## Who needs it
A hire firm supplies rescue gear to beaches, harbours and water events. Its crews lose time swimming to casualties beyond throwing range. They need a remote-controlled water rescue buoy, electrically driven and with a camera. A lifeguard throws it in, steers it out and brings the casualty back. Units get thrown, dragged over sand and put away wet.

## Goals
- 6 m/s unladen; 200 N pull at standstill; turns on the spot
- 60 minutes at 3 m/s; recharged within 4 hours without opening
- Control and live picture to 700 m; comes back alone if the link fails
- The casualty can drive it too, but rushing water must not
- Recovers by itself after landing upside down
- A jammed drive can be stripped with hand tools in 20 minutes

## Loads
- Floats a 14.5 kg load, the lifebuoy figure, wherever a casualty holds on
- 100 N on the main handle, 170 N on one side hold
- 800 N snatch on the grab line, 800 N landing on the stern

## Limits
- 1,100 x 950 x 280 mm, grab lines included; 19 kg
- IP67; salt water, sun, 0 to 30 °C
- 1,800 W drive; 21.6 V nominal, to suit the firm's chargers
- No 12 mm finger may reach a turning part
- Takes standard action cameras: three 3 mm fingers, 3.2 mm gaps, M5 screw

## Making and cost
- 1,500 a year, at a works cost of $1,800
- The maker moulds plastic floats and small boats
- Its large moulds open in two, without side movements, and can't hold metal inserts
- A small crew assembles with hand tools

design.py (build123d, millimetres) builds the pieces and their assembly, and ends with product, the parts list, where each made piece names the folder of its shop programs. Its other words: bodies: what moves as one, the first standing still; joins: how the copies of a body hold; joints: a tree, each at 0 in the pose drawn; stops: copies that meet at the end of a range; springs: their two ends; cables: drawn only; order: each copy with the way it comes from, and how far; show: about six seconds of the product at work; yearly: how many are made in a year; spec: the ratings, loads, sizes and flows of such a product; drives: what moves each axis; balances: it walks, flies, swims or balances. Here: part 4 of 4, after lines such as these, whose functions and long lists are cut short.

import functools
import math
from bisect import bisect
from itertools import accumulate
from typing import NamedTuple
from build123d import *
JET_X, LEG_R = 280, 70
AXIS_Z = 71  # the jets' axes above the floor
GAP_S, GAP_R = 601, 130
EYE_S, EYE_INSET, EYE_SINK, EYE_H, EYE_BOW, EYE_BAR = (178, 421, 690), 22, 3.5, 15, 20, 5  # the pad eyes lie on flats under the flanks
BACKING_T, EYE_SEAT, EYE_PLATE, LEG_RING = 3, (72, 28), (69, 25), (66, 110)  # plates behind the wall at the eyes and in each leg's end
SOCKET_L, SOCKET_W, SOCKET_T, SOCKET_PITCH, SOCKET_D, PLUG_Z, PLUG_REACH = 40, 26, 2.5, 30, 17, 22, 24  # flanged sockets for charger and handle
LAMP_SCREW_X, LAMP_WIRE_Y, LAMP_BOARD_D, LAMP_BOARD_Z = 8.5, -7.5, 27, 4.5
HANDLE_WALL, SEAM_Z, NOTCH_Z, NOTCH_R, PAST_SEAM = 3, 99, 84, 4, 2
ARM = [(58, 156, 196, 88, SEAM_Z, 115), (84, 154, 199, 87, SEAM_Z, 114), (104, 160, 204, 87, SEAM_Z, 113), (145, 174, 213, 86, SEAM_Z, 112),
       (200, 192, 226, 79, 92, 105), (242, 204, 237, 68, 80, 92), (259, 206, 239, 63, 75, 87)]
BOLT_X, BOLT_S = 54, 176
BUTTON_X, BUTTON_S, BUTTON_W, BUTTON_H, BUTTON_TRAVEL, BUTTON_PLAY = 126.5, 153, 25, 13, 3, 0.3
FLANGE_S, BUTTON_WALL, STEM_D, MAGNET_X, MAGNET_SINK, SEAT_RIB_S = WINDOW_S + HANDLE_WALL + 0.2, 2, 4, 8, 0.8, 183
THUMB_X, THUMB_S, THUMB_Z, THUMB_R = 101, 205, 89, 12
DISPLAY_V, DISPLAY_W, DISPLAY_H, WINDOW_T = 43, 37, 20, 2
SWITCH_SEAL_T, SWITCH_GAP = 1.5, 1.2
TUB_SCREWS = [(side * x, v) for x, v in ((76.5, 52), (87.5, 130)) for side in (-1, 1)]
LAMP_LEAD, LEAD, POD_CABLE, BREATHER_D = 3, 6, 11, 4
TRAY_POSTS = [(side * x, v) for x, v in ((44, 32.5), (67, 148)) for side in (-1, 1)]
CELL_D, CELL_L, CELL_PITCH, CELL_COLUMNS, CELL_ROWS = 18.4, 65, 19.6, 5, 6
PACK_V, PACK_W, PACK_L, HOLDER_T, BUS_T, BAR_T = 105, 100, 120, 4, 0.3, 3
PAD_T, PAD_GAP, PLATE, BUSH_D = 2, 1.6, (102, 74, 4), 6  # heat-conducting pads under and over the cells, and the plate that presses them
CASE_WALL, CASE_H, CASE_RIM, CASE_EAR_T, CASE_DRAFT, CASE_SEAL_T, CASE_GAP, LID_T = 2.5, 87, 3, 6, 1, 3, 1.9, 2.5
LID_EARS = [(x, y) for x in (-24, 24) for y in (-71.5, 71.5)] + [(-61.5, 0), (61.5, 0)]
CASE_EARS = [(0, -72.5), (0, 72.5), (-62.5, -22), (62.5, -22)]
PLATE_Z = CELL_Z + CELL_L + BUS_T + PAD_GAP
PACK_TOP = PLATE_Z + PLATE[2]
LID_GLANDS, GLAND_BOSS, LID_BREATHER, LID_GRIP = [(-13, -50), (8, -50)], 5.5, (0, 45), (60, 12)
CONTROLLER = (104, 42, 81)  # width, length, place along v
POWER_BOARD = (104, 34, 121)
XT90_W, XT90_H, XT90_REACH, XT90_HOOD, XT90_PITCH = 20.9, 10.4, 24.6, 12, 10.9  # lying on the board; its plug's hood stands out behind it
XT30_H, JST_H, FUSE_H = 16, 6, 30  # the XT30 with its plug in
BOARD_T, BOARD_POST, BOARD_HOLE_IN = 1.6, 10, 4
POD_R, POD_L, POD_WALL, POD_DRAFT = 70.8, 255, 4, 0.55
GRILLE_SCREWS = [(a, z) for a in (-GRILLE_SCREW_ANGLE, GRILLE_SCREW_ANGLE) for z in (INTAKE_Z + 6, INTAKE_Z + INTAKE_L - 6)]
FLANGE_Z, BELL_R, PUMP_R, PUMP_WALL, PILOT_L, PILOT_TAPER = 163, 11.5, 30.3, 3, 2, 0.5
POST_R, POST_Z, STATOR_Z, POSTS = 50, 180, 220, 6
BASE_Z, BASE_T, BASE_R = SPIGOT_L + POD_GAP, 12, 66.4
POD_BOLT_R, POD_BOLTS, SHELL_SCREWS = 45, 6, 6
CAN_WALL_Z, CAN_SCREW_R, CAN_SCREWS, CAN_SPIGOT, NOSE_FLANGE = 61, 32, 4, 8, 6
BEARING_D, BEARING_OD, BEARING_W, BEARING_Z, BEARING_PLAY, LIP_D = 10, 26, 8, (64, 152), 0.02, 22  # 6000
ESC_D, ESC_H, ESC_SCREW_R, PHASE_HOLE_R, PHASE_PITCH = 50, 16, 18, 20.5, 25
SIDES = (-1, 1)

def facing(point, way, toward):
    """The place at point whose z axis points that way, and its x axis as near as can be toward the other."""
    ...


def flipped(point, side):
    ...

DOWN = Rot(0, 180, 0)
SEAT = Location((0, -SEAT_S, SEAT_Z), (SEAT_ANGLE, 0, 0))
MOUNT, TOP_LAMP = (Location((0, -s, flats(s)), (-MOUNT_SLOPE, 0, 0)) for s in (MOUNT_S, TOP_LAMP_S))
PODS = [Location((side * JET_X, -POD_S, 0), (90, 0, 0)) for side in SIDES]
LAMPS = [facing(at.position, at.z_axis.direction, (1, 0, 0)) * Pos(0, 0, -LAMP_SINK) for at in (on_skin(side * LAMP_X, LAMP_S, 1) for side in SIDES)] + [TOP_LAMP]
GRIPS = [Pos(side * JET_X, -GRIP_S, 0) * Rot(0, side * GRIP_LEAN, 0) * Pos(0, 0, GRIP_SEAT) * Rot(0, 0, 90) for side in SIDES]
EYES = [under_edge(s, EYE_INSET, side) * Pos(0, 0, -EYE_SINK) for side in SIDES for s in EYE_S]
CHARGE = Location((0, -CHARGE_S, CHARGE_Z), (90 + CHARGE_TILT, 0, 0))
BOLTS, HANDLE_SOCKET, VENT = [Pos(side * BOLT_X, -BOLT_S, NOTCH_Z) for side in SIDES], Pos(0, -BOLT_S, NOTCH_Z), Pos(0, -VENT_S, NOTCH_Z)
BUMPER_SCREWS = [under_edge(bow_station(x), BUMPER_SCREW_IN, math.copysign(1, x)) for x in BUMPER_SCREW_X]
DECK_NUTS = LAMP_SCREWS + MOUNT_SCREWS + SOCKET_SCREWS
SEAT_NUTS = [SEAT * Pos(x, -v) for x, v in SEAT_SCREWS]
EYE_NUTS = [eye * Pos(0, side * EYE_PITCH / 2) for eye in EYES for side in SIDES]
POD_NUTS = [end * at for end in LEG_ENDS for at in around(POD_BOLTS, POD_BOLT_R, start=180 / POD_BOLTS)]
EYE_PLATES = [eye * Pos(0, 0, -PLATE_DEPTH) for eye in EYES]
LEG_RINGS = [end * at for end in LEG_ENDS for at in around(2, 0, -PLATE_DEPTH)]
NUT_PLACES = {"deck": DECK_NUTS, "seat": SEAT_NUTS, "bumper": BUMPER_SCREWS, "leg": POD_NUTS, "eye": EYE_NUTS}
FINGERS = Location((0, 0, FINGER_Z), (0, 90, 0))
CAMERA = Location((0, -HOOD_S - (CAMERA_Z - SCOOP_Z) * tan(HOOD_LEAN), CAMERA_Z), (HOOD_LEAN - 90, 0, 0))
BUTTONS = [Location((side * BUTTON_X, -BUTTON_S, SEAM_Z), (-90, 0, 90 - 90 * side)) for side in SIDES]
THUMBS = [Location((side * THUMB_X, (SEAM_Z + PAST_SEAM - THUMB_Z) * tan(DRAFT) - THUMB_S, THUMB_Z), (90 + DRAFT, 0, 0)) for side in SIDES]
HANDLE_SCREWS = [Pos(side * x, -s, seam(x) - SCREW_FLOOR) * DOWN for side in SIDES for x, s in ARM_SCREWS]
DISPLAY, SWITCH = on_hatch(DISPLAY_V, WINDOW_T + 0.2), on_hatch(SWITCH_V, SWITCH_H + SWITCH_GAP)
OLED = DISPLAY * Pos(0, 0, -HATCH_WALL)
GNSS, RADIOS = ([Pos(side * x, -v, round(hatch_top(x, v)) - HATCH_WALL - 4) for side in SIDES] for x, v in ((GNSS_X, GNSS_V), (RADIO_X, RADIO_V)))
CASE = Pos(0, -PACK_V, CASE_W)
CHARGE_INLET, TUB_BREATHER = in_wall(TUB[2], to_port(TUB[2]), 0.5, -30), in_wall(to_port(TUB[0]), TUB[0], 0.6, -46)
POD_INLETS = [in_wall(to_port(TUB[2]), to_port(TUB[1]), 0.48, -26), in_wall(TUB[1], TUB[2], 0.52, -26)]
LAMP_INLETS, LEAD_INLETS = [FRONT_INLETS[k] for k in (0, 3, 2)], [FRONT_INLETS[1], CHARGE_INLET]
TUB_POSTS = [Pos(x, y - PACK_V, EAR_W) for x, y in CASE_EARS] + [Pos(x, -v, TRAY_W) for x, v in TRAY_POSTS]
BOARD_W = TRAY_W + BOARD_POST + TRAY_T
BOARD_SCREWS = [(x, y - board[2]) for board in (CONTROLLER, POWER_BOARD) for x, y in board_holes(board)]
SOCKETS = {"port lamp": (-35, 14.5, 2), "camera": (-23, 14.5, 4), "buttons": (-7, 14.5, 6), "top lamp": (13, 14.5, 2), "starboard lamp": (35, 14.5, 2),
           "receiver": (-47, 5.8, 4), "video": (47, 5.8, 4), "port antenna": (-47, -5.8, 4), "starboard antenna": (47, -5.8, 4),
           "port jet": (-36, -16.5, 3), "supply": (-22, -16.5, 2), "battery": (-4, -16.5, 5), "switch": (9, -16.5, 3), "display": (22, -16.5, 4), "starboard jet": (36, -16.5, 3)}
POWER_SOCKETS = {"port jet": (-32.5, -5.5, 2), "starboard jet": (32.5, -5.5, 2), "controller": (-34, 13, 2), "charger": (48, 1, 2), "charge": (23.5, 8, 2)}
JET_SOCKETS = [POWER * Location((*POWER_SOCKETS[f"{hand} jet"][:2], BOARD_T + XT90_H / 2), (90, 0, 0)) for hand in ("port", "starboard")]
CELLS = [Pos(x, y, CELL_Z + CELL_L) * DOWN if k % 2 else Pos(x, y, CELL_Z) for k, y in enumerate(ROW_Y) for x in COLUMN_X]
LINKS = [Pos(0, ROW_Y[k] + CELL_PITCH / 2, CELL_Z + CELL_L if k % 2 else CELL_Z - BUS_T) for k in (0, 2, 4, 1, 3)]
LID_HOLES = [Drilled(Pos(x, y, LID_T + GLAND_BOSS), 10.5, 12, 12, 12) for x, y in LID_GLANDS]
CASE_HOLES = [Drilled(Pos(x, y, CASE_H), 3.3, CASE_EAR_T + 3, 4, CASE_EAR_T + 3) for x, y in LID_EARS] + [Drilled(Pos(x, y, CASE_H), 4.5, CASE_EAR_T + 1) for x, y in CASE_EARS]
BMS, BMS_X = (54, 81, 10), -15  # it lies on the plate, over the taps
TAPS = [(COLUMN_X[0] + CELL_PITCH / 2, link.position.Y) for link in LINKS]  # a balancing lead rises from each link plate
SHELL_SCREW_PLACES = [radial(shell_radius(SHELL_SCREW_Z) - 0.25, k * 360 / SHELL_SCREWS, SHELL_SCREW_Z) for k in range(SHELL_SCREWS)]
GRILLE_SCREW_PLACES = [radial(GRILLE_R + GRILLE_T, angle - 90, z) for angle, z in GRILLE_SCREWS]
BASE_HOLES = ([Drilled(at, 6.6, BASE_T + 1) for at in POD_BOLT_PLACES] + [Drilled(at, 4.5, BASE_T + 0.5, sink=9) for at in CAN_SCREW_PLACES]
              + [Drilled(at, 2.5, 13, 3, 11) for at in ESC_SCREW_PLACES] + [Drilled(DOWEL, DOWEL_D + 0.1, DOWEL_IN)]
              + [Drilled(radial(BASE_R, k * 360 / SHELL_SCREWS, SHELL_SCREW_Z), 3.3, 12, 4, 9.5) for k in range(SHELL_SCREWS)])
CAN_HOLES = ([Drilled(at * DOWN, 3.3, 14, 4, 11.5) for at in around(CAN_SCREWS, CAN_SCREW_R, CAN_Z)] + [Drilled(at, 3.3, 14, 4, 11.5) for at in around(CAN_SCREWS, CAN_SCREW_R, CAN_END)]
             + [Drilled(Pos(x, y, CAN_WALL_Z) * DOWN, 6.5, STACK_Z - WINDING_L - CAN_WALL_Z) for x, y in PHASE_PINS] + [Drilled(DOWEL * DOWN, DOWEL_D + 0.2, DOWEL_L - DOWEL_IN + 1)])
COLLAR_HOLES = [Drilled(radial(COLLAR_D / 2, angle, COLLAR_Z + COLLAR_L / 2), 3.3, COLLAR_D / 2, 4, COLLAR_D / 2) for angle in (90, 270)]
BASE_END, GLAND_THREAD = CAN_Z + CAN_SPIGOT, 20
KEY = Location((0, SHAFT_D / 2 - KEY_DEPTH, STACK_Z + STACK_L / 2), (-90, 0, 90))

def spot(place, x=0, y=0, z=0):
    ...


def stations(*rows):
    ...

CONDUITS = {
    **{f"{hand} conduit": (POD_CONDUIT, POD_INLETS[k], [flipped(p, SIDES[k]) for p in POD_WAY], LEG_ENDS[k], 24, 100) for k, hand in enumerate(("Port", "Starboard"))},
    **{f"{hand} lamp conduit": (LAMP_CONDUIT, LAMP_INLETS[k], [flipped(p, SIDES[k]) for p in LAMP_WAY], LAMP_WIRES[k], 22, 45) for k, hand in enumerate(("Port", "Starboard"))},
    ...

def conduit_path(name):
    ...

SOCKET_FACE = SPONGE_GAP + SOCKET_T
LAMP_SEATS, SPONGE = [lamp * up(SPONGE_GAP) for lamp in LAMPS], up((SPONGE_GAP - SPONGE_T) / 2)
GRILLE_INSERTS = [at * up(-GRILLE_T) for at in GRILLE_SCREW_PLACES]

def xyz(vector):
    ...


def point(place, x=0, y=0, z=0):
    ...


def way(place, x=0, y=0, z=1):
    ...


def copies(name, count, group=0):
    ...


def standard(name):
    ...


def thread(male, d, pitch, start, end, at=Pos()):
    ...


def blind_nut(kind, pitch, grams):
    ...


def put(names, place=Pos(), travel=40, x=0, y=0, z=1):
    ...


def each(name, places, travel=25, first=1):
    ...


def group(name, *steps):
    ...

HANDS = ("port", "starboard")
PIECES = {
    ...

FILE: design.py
    "Deck nut": blind_nut("deck", 0.5, 1.5), "Seat nut": blind_nut("seat", 0.7, 2.1), "Bumper nut": blind_nut("bumper", 0.8, 2.4), "Leg nut": blind_nut("leg", 1, 6), "Eye nut": blind_nut("eye", 1, 5.2),
    **{name: {"bought": size} for size, names in {
        "MAGNET 6x3": ["Throttle magnet"], "ORING 52x2": ["O-ring"], "ORING 130x2": ["Shell seal"], "GLAND M12": ["Battery gland"],
        "INSERT M4x5": ["Grille insert"], "INSERT M4x8": ["Tub insert", "Shell insert"], "INSERT M6x12": ["Handle insert"]}.items() for name in names},
    **{name: standard(size) for size, names in {
        "ISO4762 M3x25": ["Controller screw"], "ISO4762 M4x16": ["Nose screw"], "ISO4762 M4x55": ["Nozzle screw"], "ISO4762 M6x30": ["Pod bolt"], "ISO4762 M6x35": ["Handle bolt"],
        "ISO7380 M3x6": ["Board screw", "Standoff screw"], "ISO7380 M4x6": ["Grille screw"], "ISO7380 M4x8": ["Tray screw"], "ISO7380 M4x12": ["Lid screw", "Battery screw"],
        **{f"ISO7380 M4x{length}": [f"Hatch screw {length}"] for length in (25, 30, 40)}, "ISO7380 M4x20": ["Hatch screw 20", "Tub screw"], "ISO7380 M6x20": ["Eye screw"], "ISO10642 M5x20": ["Bumper screw"],
        "ISO10642 M3x8": ["Camera screw"], "ISO10642 M4x12": ["Shell screw"], "ISO10642 M4x20": ["Housing screw"], "ISO4026 M4x6": ["Set screw"],
        "TAPPING 2.9x9.5": ["Handle screw"], "ISO7380 M3x16": ["Mount screw", "Socket screw"], "ISO7380 M3x20": ["Lamp screw"], "ISO2338 3x16": ["Dowel"], "DIN1587 M5": ["Dome nut"]}.items() for name in names},
}
for name, holes in (("Base plate", BASE_HOLES), ("Motor housing", CAN_HOLES), ("Impeller collar", COLLAR_HOLES), ("Battery lid", LID_HOLES), ("Battery case", CASE_HOLES)):
    PIECES[name]["threads"] = [thread(False, hole.tap, {3: 0.5, 4: 0.7}.get(hole.tap, 1.5), 0, -hole.tap_depth, hole.at) for hole in holes if hole.tap]
PIECES["Base plate"]["threads"].append(thread(False, GLAND_THREAD, 1.5, BASE_Z, BASE_END))

GROMMETS = dict(zip(copies("Lamp grommet", 3) + copies("Lead grommet", 2) + copies("Power grommet", 2), LAMP_INLETS + LEAD_INLETS + POD_INLETS))
BODIES, JOINTS, STOPS, SPRINGS, DRIVES = {"frame": ["Hull-1"]}, [], [], [], []
# Eye screws, bumper screws, handle bolts and all screws in the pods take a medium threadlocker.
JOINS = [
    *([*copies("Side grip", 2, k), "weld"] for k in range(2)), *([grip, "Hull-1", "weld"] for grip in copies("Side grip", 4)),  # hot-plate welds
    *([part, "Hull-1", "weld"] for part in copies("Bolt tube", 2) + [f"{name}-1" for name in CONDUITS]),  # hot-gas welds
    *([part, "Hull-1", "crimp"] for kind, places in NUT_PLACES.items() for part in copies(f"{kind.capitalize()} nut", len(places))),
    *([part, plate, "crimp"] for name, nut_name, count, nuts_each in (("Eye plate", "Eye nut", len(EYES), 2), ("Leg ring", "Leg nut", len(LEG_RINGS), POD_BOLTS // 2))
      for k, plate in enumerate(copies(name, count)) for part in copies(nut_name, nuts_each, k)),
    ["Vent-1", "Vent conduit-1", "press"], *([part, "Battery lid-1", "snap"] for part in copies("Pin grommet", 2)),
    *([part, "Power board-1", "solder"] for part in copies("Battery socket", 2) + copies("Jet socket", 2)), *([f"Jet plug-{n}", f"Jet socket-{n}", "press"] for n in (1, 2)),
    *([part, "Tub-1", "snap"] for part in GROMMETS), ["Breather-1", "Tub-1", "glue"], ["Breather-2", "Battery lid-1", "glue"],
    *([f"{hand} rope-1", eye, "linked"] for k, hand in enumerate(("Port", "Starboard")) for eye in copies("Pad eye", len(EYE_S), k)),
    *([f"{lamp} lens-1", f"{lamp} lamp body-1", "glue"] for lamp in ("Port", "Starboard", "Top")),  # a bead of silicone, which is cut to reach the screws
    *([part, "Handle upper shell-1", "press"] for part in copies("Handle insert", 2)),  # all inserts are knurled and melted in
    *([part, "Tub-1", "press"] for part in copies("Tub insert", len(TUB_POSTS))),
    *([part, "Hatch-1", "glue"] for part in ("Display window-1", "Display-1", "Receiver-1", "Video transmitter-1", *copies("Positioning antenna", 2))),
    ["Battery protection-1", "Pack plate-1", "glue"], ["Plate pad-1", "Pack plate-1", "glue"], *([f"Bus bar-{n}", f"End plate-{n}", "solder"] for n in (1, 2)),
    *([part, holder, "glue"] for part in copies("Cell", len(CELLS)) for holder in copies("Cell holder", 2)),
    *([f"Link plate-{n + 1}", part, "weld"] for n, row in enumerate((0, 2, 4, 1, 3)) for k in (row, row + 1) for part in copies("Cell", CELL_COLUMNS, k)),
    *([f"End plate-{n + 1}", part, "weld"] for n, row in enumerate((0, CELL_ROWS - 1)) for part in copies("Cell", CELL_COLUMNS, row)),
]
for k, (hand, pod) in enumerate(zip(HANDS, PODS)):
    n, inner, outer = k + 1, copies("Bearing inner ring", 2, k), copies("Bearing outer ring", 2, k)
    BODIES[f"{hand} rotor"] = [f"Shaft-{n}", f"Motor rotor-{n}", f"Rotor key-{n}", f"Impeller-{n}", f"Impeller collar-{n}", *copies("Set screw", 2, k), *inner]
    BODIES[f"{hand} throttle button"] = [f"Throttle button-{n}", f"Throttle magnet-{n}"]
    BODIES[f"{hand} thumb button"] = [f"Thumb button-{n}"]
    JOINTS += [{"name": f"{hand} jet", "type": "hinge", "on": "frame", "moves": f"{hand} rotor", "at": point(pod, z=BEARING_Z[1]), "axis": way(pod, z=-1)},  # a positive turn drives ahead
               {"name": f"{hand} throttle", "type": "slide", "on": "frame", "moves": f"{hand} throttle button", "at": point(BUTTONS[k]), "axis": way(BUTTONS[k], z=-1), "range": [0, BUTTON_TRAVEL]},
               {"name": f"{hand} thumb", "type": "slide", "on": "frame", "moves": f"{hand} thumb button", "at": point(THUMBS[k]), "axis": way(THUMBS[k], z=-1), "range": [0, 1.5]}]
    STOPS += [{"joint": f"{hand} throttle", "at": end, "between": [f"Throttle button-{n}", "Handle lower shell-1"]} for end in (0, BUTTON_TRAVEL)]
    SPRINGS.append({"copy": f"Throttle spring-{n}", "from": ["frame", point(BUTTONS[k], z=BUTTON_S - SEAT_RIB_S)], "to": [f"{hand} throttle button", point(BUTTONS[k], z=-BUTTON_WALL)]})
    DRIVES.append({"joint": f"{hand} jet", "by": [f"Motor stator-{n}", f"Motor rotor-{n}"], "rated": 0.8, "peak": 1.3, "speed": 60000, "brake": False})  # about 125 N at rest, 40 N at 7 m/s
    JOINS += [[f"Motor stator-{n}", f"Motor housing-{n}", "glue"], [f"Motor rotor-{n}", f"Shaft-{n}", "glue"], [f"Reflective band-{n}", f"Pod shell-{n}", "glue"],
              [f"Dowel-{n}", f"Base plate-{n}", "glue"], *([part, f"Pod shell-{n}", "press"] for part in copies("Grille insert", len(GRILLE_SCREWS), k)),
              [f"Throttle magnet-{n}", f"Throttle button-{n}", "glue"], [f"Hall sensor-{n}", "Handle lower shell-1", "glue"], [outer[0], f"Motor housing-{n}", "glue"],
              *([part, f"Shaft-{n}", "press"] for part in inner), *([part, f"Motor nose-{n}", "press"] for part in copies("Shaft seal", 2, k)),
              *([part, f"Pod shell-{n}", "press"] for part in copies("Shell insert", POSTS, k))]
BODIES["power button"] = ["Power button-1"]
JOINTS.append({"name": "power", "type": "slide", "on": "frame", "moves": "power button", "at": point(SEAT * SWITCH), "axis": way(SEAT * SWITCH, z=-1), "range": [0, 1.5]})


def pod_order(k):
    pod, n, hand = PODS[k], k + 1, HANDS[k]
    inner, outer, rings, seals = (copies(name, 2, k) for name in ("Bearing inner ring", "Bearing outer ring", "O-ring", "Shaft seal"))
    return [
        group(f"{hand} shaft", {"put": [f"Shaft-{n}"]}, put(f"Rotor key-{n}", pod * KEY, 10), put(f"Motor rotor-{n}", pod, 60, z=-1),
              put([inner[0], outer[0]], pod, 15, z=-1), put([inner[1], outer[1]], pod, 75)),
        group(f"{hand} nose", {"put": [f"Motor nose-{n}"]}, put(seals[1], pod, 60, z=-1), put(seals[0], pod, 55, z=-1), put(rings[1], pod, 10, z=-1), put(f"Wave washer-{n}", pod, 45, z=-1)),
        group(f"{hand} base", {"put": [f"Base plate-{n}"]}, put(f"Dowel-{n}", pod, 10), put(f"Pod gland-{n}", pod, 15, z=-1), put(rings[0], pod, 10), put(f"Shell seal-{n}", pod, 10, z=-1),
              put(f"Speed controller-{n}", pod, 10), put(copies("Controller screw", 2, k), pod, 30)),
        group(f"{hand} motor", {"put": [f"Motor housing-{n}"]}, put(f"Motor stator-{n}", pod, 90), put(f"@{hand} shaft", pod, 75), put(f"@{hand} nose", pod, 100),
              put(copies("Nose screw", CAN_SCREWS, k), pod, 45), put(f"@{hand} base", pod, 35, z=-1), put(copies("Housing screw", CAN_SCREWS, k), pod, 30, z=-1)),
        put(f"Pod gasket-{n}", pod, 10), put(f"@{hand} motor", pod, 40), put(copies("Pod bolt", POD_BOLTS, k), pod, 40),
        group(f"{hand} shell", {"put": [f"Pod shell-{n}"]}, put(copies("Shell insert", POSTS, k), pod, 50), *each("Grille insert", [pod * at for at in GRILLE_INSERTS], 15, 4 * k + 1),
              put(f"Intake duct-{n}", pod, 170, z=-1), put(f"Intake grille-{n}", pod, 40, y=-1, z=0), *each("Grille screw", [pod * at for at in GRILLE_SCREW_PLACES], 15, 4 * k + 1)),
        put(f"@{hand} shell", pod, 230), *each("Shell screw", [pod * at for at in SHELL_SCREW_PLACES], 15, SHELL_SCREWS * k + 1), {"put": [f"Reflective band-{n}"], "in_place": "wound"},
        put(f"Impeller-{n}", pod, 45), put(f"Impeller collar-{n}", pod, 15), *each("Set screw", [pod * hole.at for hole in COLLAR_HOLES], 10, 2 * k + 1),
        put(f"Pod float-{n}", pod, 60), put(f"Shroud-{n}", pod, 50), put(f"Guide vanes-{n}", pod, 25), put(f"Nozzle cap-{n}", pod, 30), put(copies("Nozzle screw", POSTS, k), pod, 90)]


def through_hatch(name, *points):
    """A backing plate goes in through the hatch's opening, on a rod that holds it until its nuts are set."""
    points = [*points, *(spot(SEAT, 0, -PACK_V, w) for w in (-120, 50))]
    return {"put": [name], "path": [xyz(b - a) for a, b in zip(points, points[1:])]}


BELOW = Pos() * DOWN
LEG_ROOTS = stations(*((side * JET_X, 440, 0) for side in SIDES))
ORDER = [
    {"put": ["Hull-1"]},
    *(step for k, hand in enumerate(HANDS) for step in (group(f"{hand} grip", {"put": [f"Side grip-{2 * k + 1}"]}, put(f"Side grip-{2 * k + 2}", GRIPS[k], 10, y=-1, z=0)), put(f"@{hand} grip", GRIPS[k]))),
    *(through_hatch(f"Leg ring-{k + 1}", spot(at, y=LEG_RING[1] / 4), LEG_ROOTS[k // 2]) for k, at in enumerate(LEG_RINGS)), put(copies("Leg nut", len(POD_NUTS)), PODS[0]),
    *(through_hatch(f"Eye plate-{k + 1}", at.position, spot(at, z=-30), *([LEG_ROOTS[at.position.X > 0]] if at.position.Y < -GAP_S else [])) for k, at in enumerate(EYE_PLATES)),
    *each("Eye nut", EYE_NUTS), *each("Deck nut", DECK_NUTS), put(copies("Seat nut", len(SEAT_NUTS)), SEAT), *each("Bumper nut", BUMPER_SCREWS),
    put(copies("Bolt tube", 2), BELOW, 130), {"put": [f"{name}-1" for name in CONDUITS], "in_place": "threaded"}, {"put": ["Foam core-1"], "in_place": "poured"},
    group("tub", {"put": ["Tub-1"]}, put(copies("Tub insert", len(TUB_POSTS)), SEAT, 70), {"put": ["Breather-1"], "path": [way(SEAT * TUB_BREATHER, z=5), way(SEAT, z=70)]},
          put("Hatch gasket-1", SEAT, 140, z=-1)),
    put("@tub", SEAT, 150), put(copies("Tub screw", len(TUB_SCREWS)), SEAT),
    *pod_order(0), *pod_order(1), put("Vent-1"),
    *(step for k, (name, at) in enumerate((("Handle", HANDLE_SOCKET), ("Charging", CHARGE)))
      for step in (put([f"{name} socket-1", f"{name} socket seal-1"], at), put(copies("Socket screw", 2, k), at))),
    put(["Charging cap-1", "Charging cap seal-1"], CHARGE), put(["Handle plug-1", "Handle plug seal-1"]),
    group("upper shell", {"put": ["Handle upper shell-1"]}, put(copies("Handle insert", 2), BELOW, 20),
          {"put": ["Camera-1", "Camera lens-1"], "path": [way(CAMERA, z=-6), [0, 0, -60]]}, put(copies("Camera screw", 2), CAMERA, 15)),
    *(group(f"{hand} button", {"put": [f"Throttle button-{k + 1}"]}, put(f"Throttle magnet-{k + 1}", BUTTONS[k], 25, z=-1), put(f"Throttle spring-{k + 1}", BUTTONS[k], 35, z=-1)) for k, hand in enumerate(HANDS)),
    group("handle", {"put": ["Handle lower shell-1"]},
          *(step for n in (1, 2) for step in (put([f"Thumb switch-{n}", f"Thumb button-{n}"], THUMBS[n - 1], 20), {"put": [f"Thumb switch nut-{n}"], "path": [way(THUMBS[n - 1], z=-12.5), [0, 0, 30]]})),
          put(copies("Hall sensor", 2), travel=15), put("@port button", travel=15), put("@starboard button", travel=15), put("@upper shell", travel=20), put(copies("Handle screw", len(HANDLE_SCREWS)), BELOW, 45)),
    put("@handle", travel=100), put(copies("Handle sleeve", 2), BELOW, 150), put(copies("Handle washer", 2), BELOW, 130), put(copies("Handle bolt", 2), BELOW, 160),
    *(put(name, LAMPS[k], 20) for k, lamp in enumerate(("Port", "Starboard", "Top"))
      for name in (f"Lamp gasket-{k + 1}", f"{lamp} lamp body-1", f"Lamp board-{k + 1}", copies("Lamp screw", 2, k), f"{lamp} lens-1")),
    put("Accessory mount-1", MOUNT), put(copies("Mount screw", 2), MOUNT), put("Thumbscrew-1", FINGERS, 30), put("Dome nut-1", FINGERS, 15, z=-1),
    put("Bumper-1", y=1, z=0), *each("Bumper sleeve", BUMPER_SCREWS), *each("Bumper screw", BUMPER_SCREWS),
    *each("Pad eye", EYES), *each("Eye screw", EYE_NUTS), {"put": ["Port rope-1", "Starboard rope-1"], "in_place": "tied"},
    *(group(f"terminal {n}", {"put": [f"End plate-{n}"]}, put(f"Bus bar-{n}", SEAT, 10)) for n in (1, 2)),
    group("pack", {"put": ["Cell holder-1"]}, put(copies("Cell", len(CELLS)), SEAT, 10), put("Cell holder-2", SEAT, 10),
          put(copies("Link plate", 3), SEAT, 10, z=-1), put(["Link plate-4", "Link plate-5"], SEAT, 10), put("@terminal 1", SEAT, 10), put("@terminal 2", SEAT, 10)),
    group("protection", {"put": ["Pack plate-1"]}, put("Plate pad-1", SEAT, 10, z=-1), put(copies("Lead bush", 3), SEAT, 10), put("Battery protection-1", SEAT, 10), put(copies("Battery pin", 2), SEAT, 15)),
    group("lid", {"put": ["Battery lid-1"]}, put(copies("Battery gland", len(LID_GLANDS)), SEAT, 15), put(copies("Pin grommet", 2), SEAT, 10), put("Breather-2", SEAT, 10)),
    group("battery", {"put": ["Battery case-1"]}, put("Pack pad-1", SEAT, 90), put("@pack", SEAT, 90), put("@protection", SEAT, 25),
          put("Battery gasket-1", SEAT, 10), put("@lid", SEAT, 50), put(copies("Lid screw", len(LID_EARS)), SEAT, 20)),
    *({"put": [name], "path": [way(SEAT * at, z=9), way(SEAT, z=60)]} for name, at in GROMMETS.items()),
    put("@battery", SEAT, 150), put(copies("Battery screw", len(CASE_EARS)), SEAT, 70),
    group("power board", {"put": ["Power board-1"]}, put(copies("Battery socket", 2) + copies("Jet socket", 2), SEAT, 10)),
    group("tray", {"put": ["Tray-1"]}, put(copies("Standoff", len(BOARD_SCREWS)), SEAT, 10), put(copies("Standoff screw", len(BOARD_SCREWS)), SEAT, 10, z=-1),
          put("Controller board-1", SEAT, 10), put("@power board", SEAT, 10), put(copies("Board screw", len(BOARD_SCREWS)), SEAT, 10)),
    put("@tray", SEAT, 60), put(copies("Tray screw", len(TRAY_POSTS)), SEAT, 60), {"put": copies("Jet plug", 2), "path": [way(SEAT, y=-11, z=0), way(SEAT, z=40)]},
    group("hatch", {"put": ["Hatch-1"]}, put("Display window-1", SEAT * DISPLAY, 10), put(["Display-1", "Receiver-1", "Video transmitter-1", *copies("Positioning antenna", 2)], SEAT, z=-1),
          put(["Power switch-1", "Power button-1", "Power switch seal-1"], SEAT * SWITCH, 20), put("Power switch nut-1", SEAT * SWITCH, 25, z=-1)),
    put("Hatch gasket-2", SEAT), put("@hatch", SEAT), put(["Hatch screw 40-1", *copies("Hatch screw 30", 2), *copies("Hatch screw 25", 2), *copies("Hatch screw 20", 4)], SEAT, 50),
]


def cable(d, finish, *points):
    points = [p + Vector(0, 0, AXIS_Z) for p in points]
    ways = [(points[min(k + 1, len(points) - 1)] - points[max(k - 1, 0)]).normalized() for k in range(len(points))]
    return {"d": d, "finish": f"{finish} rubber", "through": [["frame", xyz(p), xyz(w)] for p, w in zip(points, ways)]}


def in_tub(*rows, side=1):
    return [spot(SEAT, side * x, -v, w) for x, v, w in rows]


def in_case(*rows):
    return [spot(SEAT * CASE, *row) for row in rows]

def socket(name, board=CONTROLLER, high=JST_H, x=0, y=0):
    """The top of an upright socket; the plug in it is left off"""
    sx, sy, _ = (SOCKETS if board is CONTROLLER else POWER_SOCKETS)[name]
    return spot(SEAT, sx + x, sy + y - board[2], BOARD_W + BOARD_T + high)


def along(path, count=12):
    return [path @ (k / count) for k in range(count + 1)]


def bent(radius, *corners):
    """Points along straight runs with bends of that radius between them."""
    with BuildLine() as run:
        FilletPolyline(*corners, radius=radius)
    return along(run.wire(), round(run.wire().length / radius * 2))


def in_conduit(name, reach):
    """From that far inside the tub to the mouth in the hull's skin."""
    (d, _), inlet, *_ = CONDUITS[name]
    path = conduit_path(name)
    return [spot(SEAT * inlet, z=reach), *along(path, round(path.length / d * 1.4))]


UPWARD, FORWARD = (Vector(way(SEAT, 0, y, z)) for y, z in ((0, 1), (1, 0)))


def arch(a, b, toward=UPWARD):
    """Half a circle between two ends that both point that way."""
    rise = (b - a).dot(toward)
    a, b = a + toward * max(rise, 0), b + toward * max(-rise, 0)
    return along(Edge.make_tangent_arc(a, toward, b), 8)


def drop_in(inlet, reach, end, d):
    """A core from the end of its jacket, that far inside an inlet, up and over into an upright socket."""
    start, ahead = spot(SEAT * inlet, z=reach), Vector(way(SEAT * inlet))
    back = Vector(way(facing(end, UPWARD, start - end), 1, 0, 0))
    apex, ease = end + (UPWARD + back) * 3 * d, (end - start).length / 3.4
    return along(Edge.make_bezier(start, start + ahead * ease, apex + back * ease, apex), 8)[:-1] + along(Edge.make_tangent_arc(apex, -back, end), 4)


def from_battery(k, end):
    """From the protection module's edge, through a gland in the lid and over to a socket."""
    x, y = LID_GLANDS[k]
    start, turn, top = in_case((x, 1 - BMS[1] / 2, PACK_TOP + 2.2), (x, y, CASE_H + CASE_GAP), (x, y, CASE_H + CASE_GAP + LID_T + GLAND_BOSS + 23))
    return [*along(Edge.make_tangent_arc(start, -FORWARD, turn), 4), (turn + top) / 2, *arch(top, end), end - UPWARD / 2]


def front_socket(name):
    return spot(SEAT, SOCKETS[name][0], CONTROLLER[1] / 2 - CONTROLLER[2], BOARD_W + BOARD_T + 2.5)


def lamp_lead(name, k):
    return cable(LAMP_LEAD, "black", front_socket(name), *in_conduit(f"{name.capitalize()} conduit", 10), spot(LAMP_SEATS[k], y=LAMP_WIRE_Y, z=LAMP_BOARD_Z))


def hatch_lead(name, lane, *home):
    """It runs forward and doubles back, so that the hatch can be turned over before it is unplugged."""
    x, v = SOCKETS[name][0], CONTROLLER[2] - SOCKETS[name][1]
    return cable(2, "white", socket(name), *in_tub((x, v - 2.3, -13.3), ((x + lane) / 2, v - 8, -11), (lane, 52, -11)), *arch(*in_tub((lane, 44, -11), (lane, 44, 2)), FORWARD), *home)


# Supply rails
#   21.6 V, 90 A, 136 A peak: 30 cells (175 A), copper bus bars, two 16 mm2 leads, protection module (150 A fuse; MOSFET main switch, which the power button opens), two 150 A pins into the power board
#   21.6 V, 45 A a jet: 80 A blade fuse in a holder, XT90, pod cable (2 x 6 mm2 and a signal pair), speed controller, three 4 mm pins, motor.
#     The pump takes 0.79 N m at 10000 rpm. The speed controller holds the current to 50 A, and to 68 A for a start.
#   25.2 V, 4 A charge: charging socket, charger lead, XT30, 7 A fuse and blocking diode on the power board, XT30, charge lead, the module's own charge port.
#     It touches no other rail, so the socket's pins are dead and the charger powers nothing.
#   21.6 V, 0.5 A: 2 A fuse, supply lead, controller board
#   5 V, 1.2 A, from the controller's converter: three lamps (MOSFET), camera, video transmitter, receiver, two positioning antennas, each on its own lead
#   3.3 V, 0.15 A, from its regulator: processor, inertial sensor, display, two Hall sensors (analogue inputs, pulled down to stop), two thumb buttons (digital inputs)
# Plugs: JST EH on the supply lead (2 pins, both ends), the power button's lead (3 pins, the middle one empty) and the display's (4 pins); JST PH on the controller's other leads.
# Heat: at 90 A the cells make 136 W for the 8 minutes that a charge lasts. The pads pass it to case and plate; with them the pack holds 1900 J/K and warms by 36 K.
#   The processor reads the cells' thermistor and eases the jets from 65 C, so that the module's cut-out at 80 C isn't reached.
# Capsized, the nozzles lie under water: the inertial sensor tells it, and both jets run astern until the buoy has flipped back.
HARNESS_JOINT = Vector(0, -191, NOTCH_Z + PLUG_Z)  # a potted splice, since the handle floods
SLACK = stations(*((x, s, HARNESS_JOINT.Z) for x, s in ((PLUG_REACH - 1, BOLT_S), (42.5, BOLT_S), (42.5, 139), (-42, 139), (-42, 191))))  # enough to plug the handle in before it is set down
CABLES = [
    *(cable(7.5, colour, *bent(23, *in_case((BMS_X + BMS[0] / 2, side * 23, PACK_TOP + 6), (36.5, side * 23, PACK_TOP + 7), (36.5, side * 54, PLATE_Z - PAD_GAP + BAR_T + 3.7))))
      for side, colour in zip(SIDES, ("red", "black"))),
    *(cable(1.5, "white", *in_case((x, y, link.position.Z + BUS_T), (x, y, PACK_TOP))) for (x, y), link in zip(TAPS, LINKS)),
    cable(3.5, "grey", *from_battery(0, socket("battery"))),
    cable(3.5, "red", *from_battery(1, socket("charge", POWER_BOARD, XT30_H))),
    cable(2.5, "red", *arch(socket("controller", POWER_BOARD), socket("supply"))),
    cable(LEAD, "black", *in_conduit("Charge conduit", 6)[:-1], spot(CHARGE, z=-10)),
    cable(3.5, "red", *drop_in(CHARGE_INLET, 6, socket("charger", POWER_BOARD, XT30_H), 3.5)),
    cable(1.5, "black", *bent(5, *(spot(CHARGE, *p) for p in ((0, 10.5, SOCKET_FACE + 8), (0, 18, SOCKET_FACE + 8), (14, 18, SOCKET_FACE + 1), (14, 8, SOCKET_FACE + 0.7))))),  # the cap's tether
    cable(LEAD, "black", *in_conduit("Handle conduit", 8)[:-1], spot(HANDLE_SOCKET, z=-10)),
    *(cable(3, "black", spot(SEAT * LEAD_INLETS[0], z=8), spot(SEAT * LEAD_INLETS[0], z=10), front_socket(name) + FORWARD * 2, front_socket(name)) for name in ("camera", "buttons")),
    cable(LEAD, "black", *bent(18, *SLACK, HARNESS_JOINT)),
    cable(2.5, "black", HARNESS_JOINT, *stations((0, 191, 114), (0, 188.5, 121), (0, 182.5, 125)), spot(CAMERA, y=-1, z=-HANDLE_WALL - 20)),
    lamp_lead("top lamp", 2),
    hatch_lead("display", 22, *in_tub((20, 52, 2), (12, 57, 5), (4, 55, 12)), spot(SEAT * OLED, y=-DISPLAY_H / 2, z=-4)),
    hatch_lead("switch", 9, *in_tub((9, 60, 2), (12, 90, 3), (20, 108, 8), (30, 124, 11), (34, 148, 11), (24, 166, 1), (13, 177, -8), (4, 183, -7)), spot(SEAT * SWITCH, z=SWITCH_GAP - 15)),
]
for k, (hand, side) in enumerate(zip(HANDS, SIDES)):
    CABLES += [
        cable(POD_CABLE, "black", *in_conduit(f"{hand.capitalize()} conduit", 3), spot(PODS[k], z=BASE_END + ESC_H / 2)),
        *(cable(4, colour, spot(SEAT * POD_INLETS[k], x * 0.5, z=3), spot(SEAT * JET_SOCKETS[k], x, z=XT90_REACH + XT90_HOOD)) for colour, x in (("red", -5.5), ("black", 5.5))),
        cable(2, "white", spot(SEAT * POD_INLETS[k], z=3), *in_tub((42, 172, -14), (39, 156, -8), (39, 130, -8), (38, 108, -8), (36.5, 100, -11.5), side=side), socket(f"{hand} jet")),
        lamp_lead(f"{hand} lamp", k),
        cable(2, "black", HARNESS_JOINT, *(flipped(p, side) for p in stations((25, 191, 107), (54, 189, 102), (88, 182, 102), (106, 179, 101), (BUTTON_X - MAGNET_X - 3.5, 179, SEAM_Z)))),
        cable(2, "black", HARNESS_JOINT, *(flipped(p, side) for p in stations((25, 189, 103), (54, 187, 96), (84, 181, 96), (97, 182, 94), (THUMB_X, 186, 90))), spot(THUMBS[k], z=-15)),
        hatch_lead(f"{hand} antenna", side * 53, *in_tub((51, 56, 2), (45, 76, 2), (41, 85, 4), side=side), spot(SEAT * GNSS[k], side * 8, 2, -8)),
        hatch_lead(("receiver", "video")[k], side * 45, *in_tub((44, 51, 2), (41, 59, 6), side=side), spot(SEAT * RADIOS[k], side * 2, -6, -5 - 2 * k)),
    ]

product = {
    "name": "Remote-controlled water rescue buoy",
    "yearly": 1500,
    "pieces": PIECES, "bodies": BODIES, "joins": JOINS, "joints": JOINTS, "stops": STOPS, "springs": SPRINGS, "drives": DRIVES, "cables": CABLES, "order": ORDER,
    "balances": True,
    "show": [{"move": {"power": 1.5}, "seconds": 0.4}, {"move": {"power": 0}, "seconds": 0.3}, {"light": True, "seconds": 0.5},
             {"move": {"port throttle": BUTTON_TRAVEL, "starboard throttle": BUTTON_TRAVEL}, "seconds": 0.4},
             {"move": {"port jet": 1440, "starboard jet": 1440}, "seconds": 2, "steady": True},
             {"move": {"port throttle": 0, "port jet": 1620, "starboard jet": 2520}, "seconds": 1.2, "steady": True},
             {"move": {"starboard throttle": 0, "port thumb": 1.5, "starboard thumb": 1.5}, "seconds": 0.4},
             {"move": {"port jet": 900, "starboard jet": 1800}, "seconds": 1, "steady": True}],
    "spec": {"size": [1000, None, 250], "grams": 16750, "volts": 21.6, "watts": 1800, "ip": 67,
             "loads": [{"on": "Handle upper shell-1", "newtons": 100, "way": [0, -1, 0], "at": point(Pos(ARM[4][0], -ARM[4][1], ARM[4][4] + 2))},  # one hand, at full thrust
                       {"on": "Side grip-3", "newtons": 170, "way": way(GRIPS[1])},  # carried by one grip
                       {"on": "Pad eye-5", "newtons": 800, "way": [0, -1, 0], "at": point(EYES[4], z=EYE_H)},  # a person snatches the rope
                       {"on": "Pod shell-2", "newtons": 800, "way": [0, 0, 1], "at": point(PODS[1], y=-POD_R + 2, z=FLANGE_Z)}]},  # it lands on a pod
}
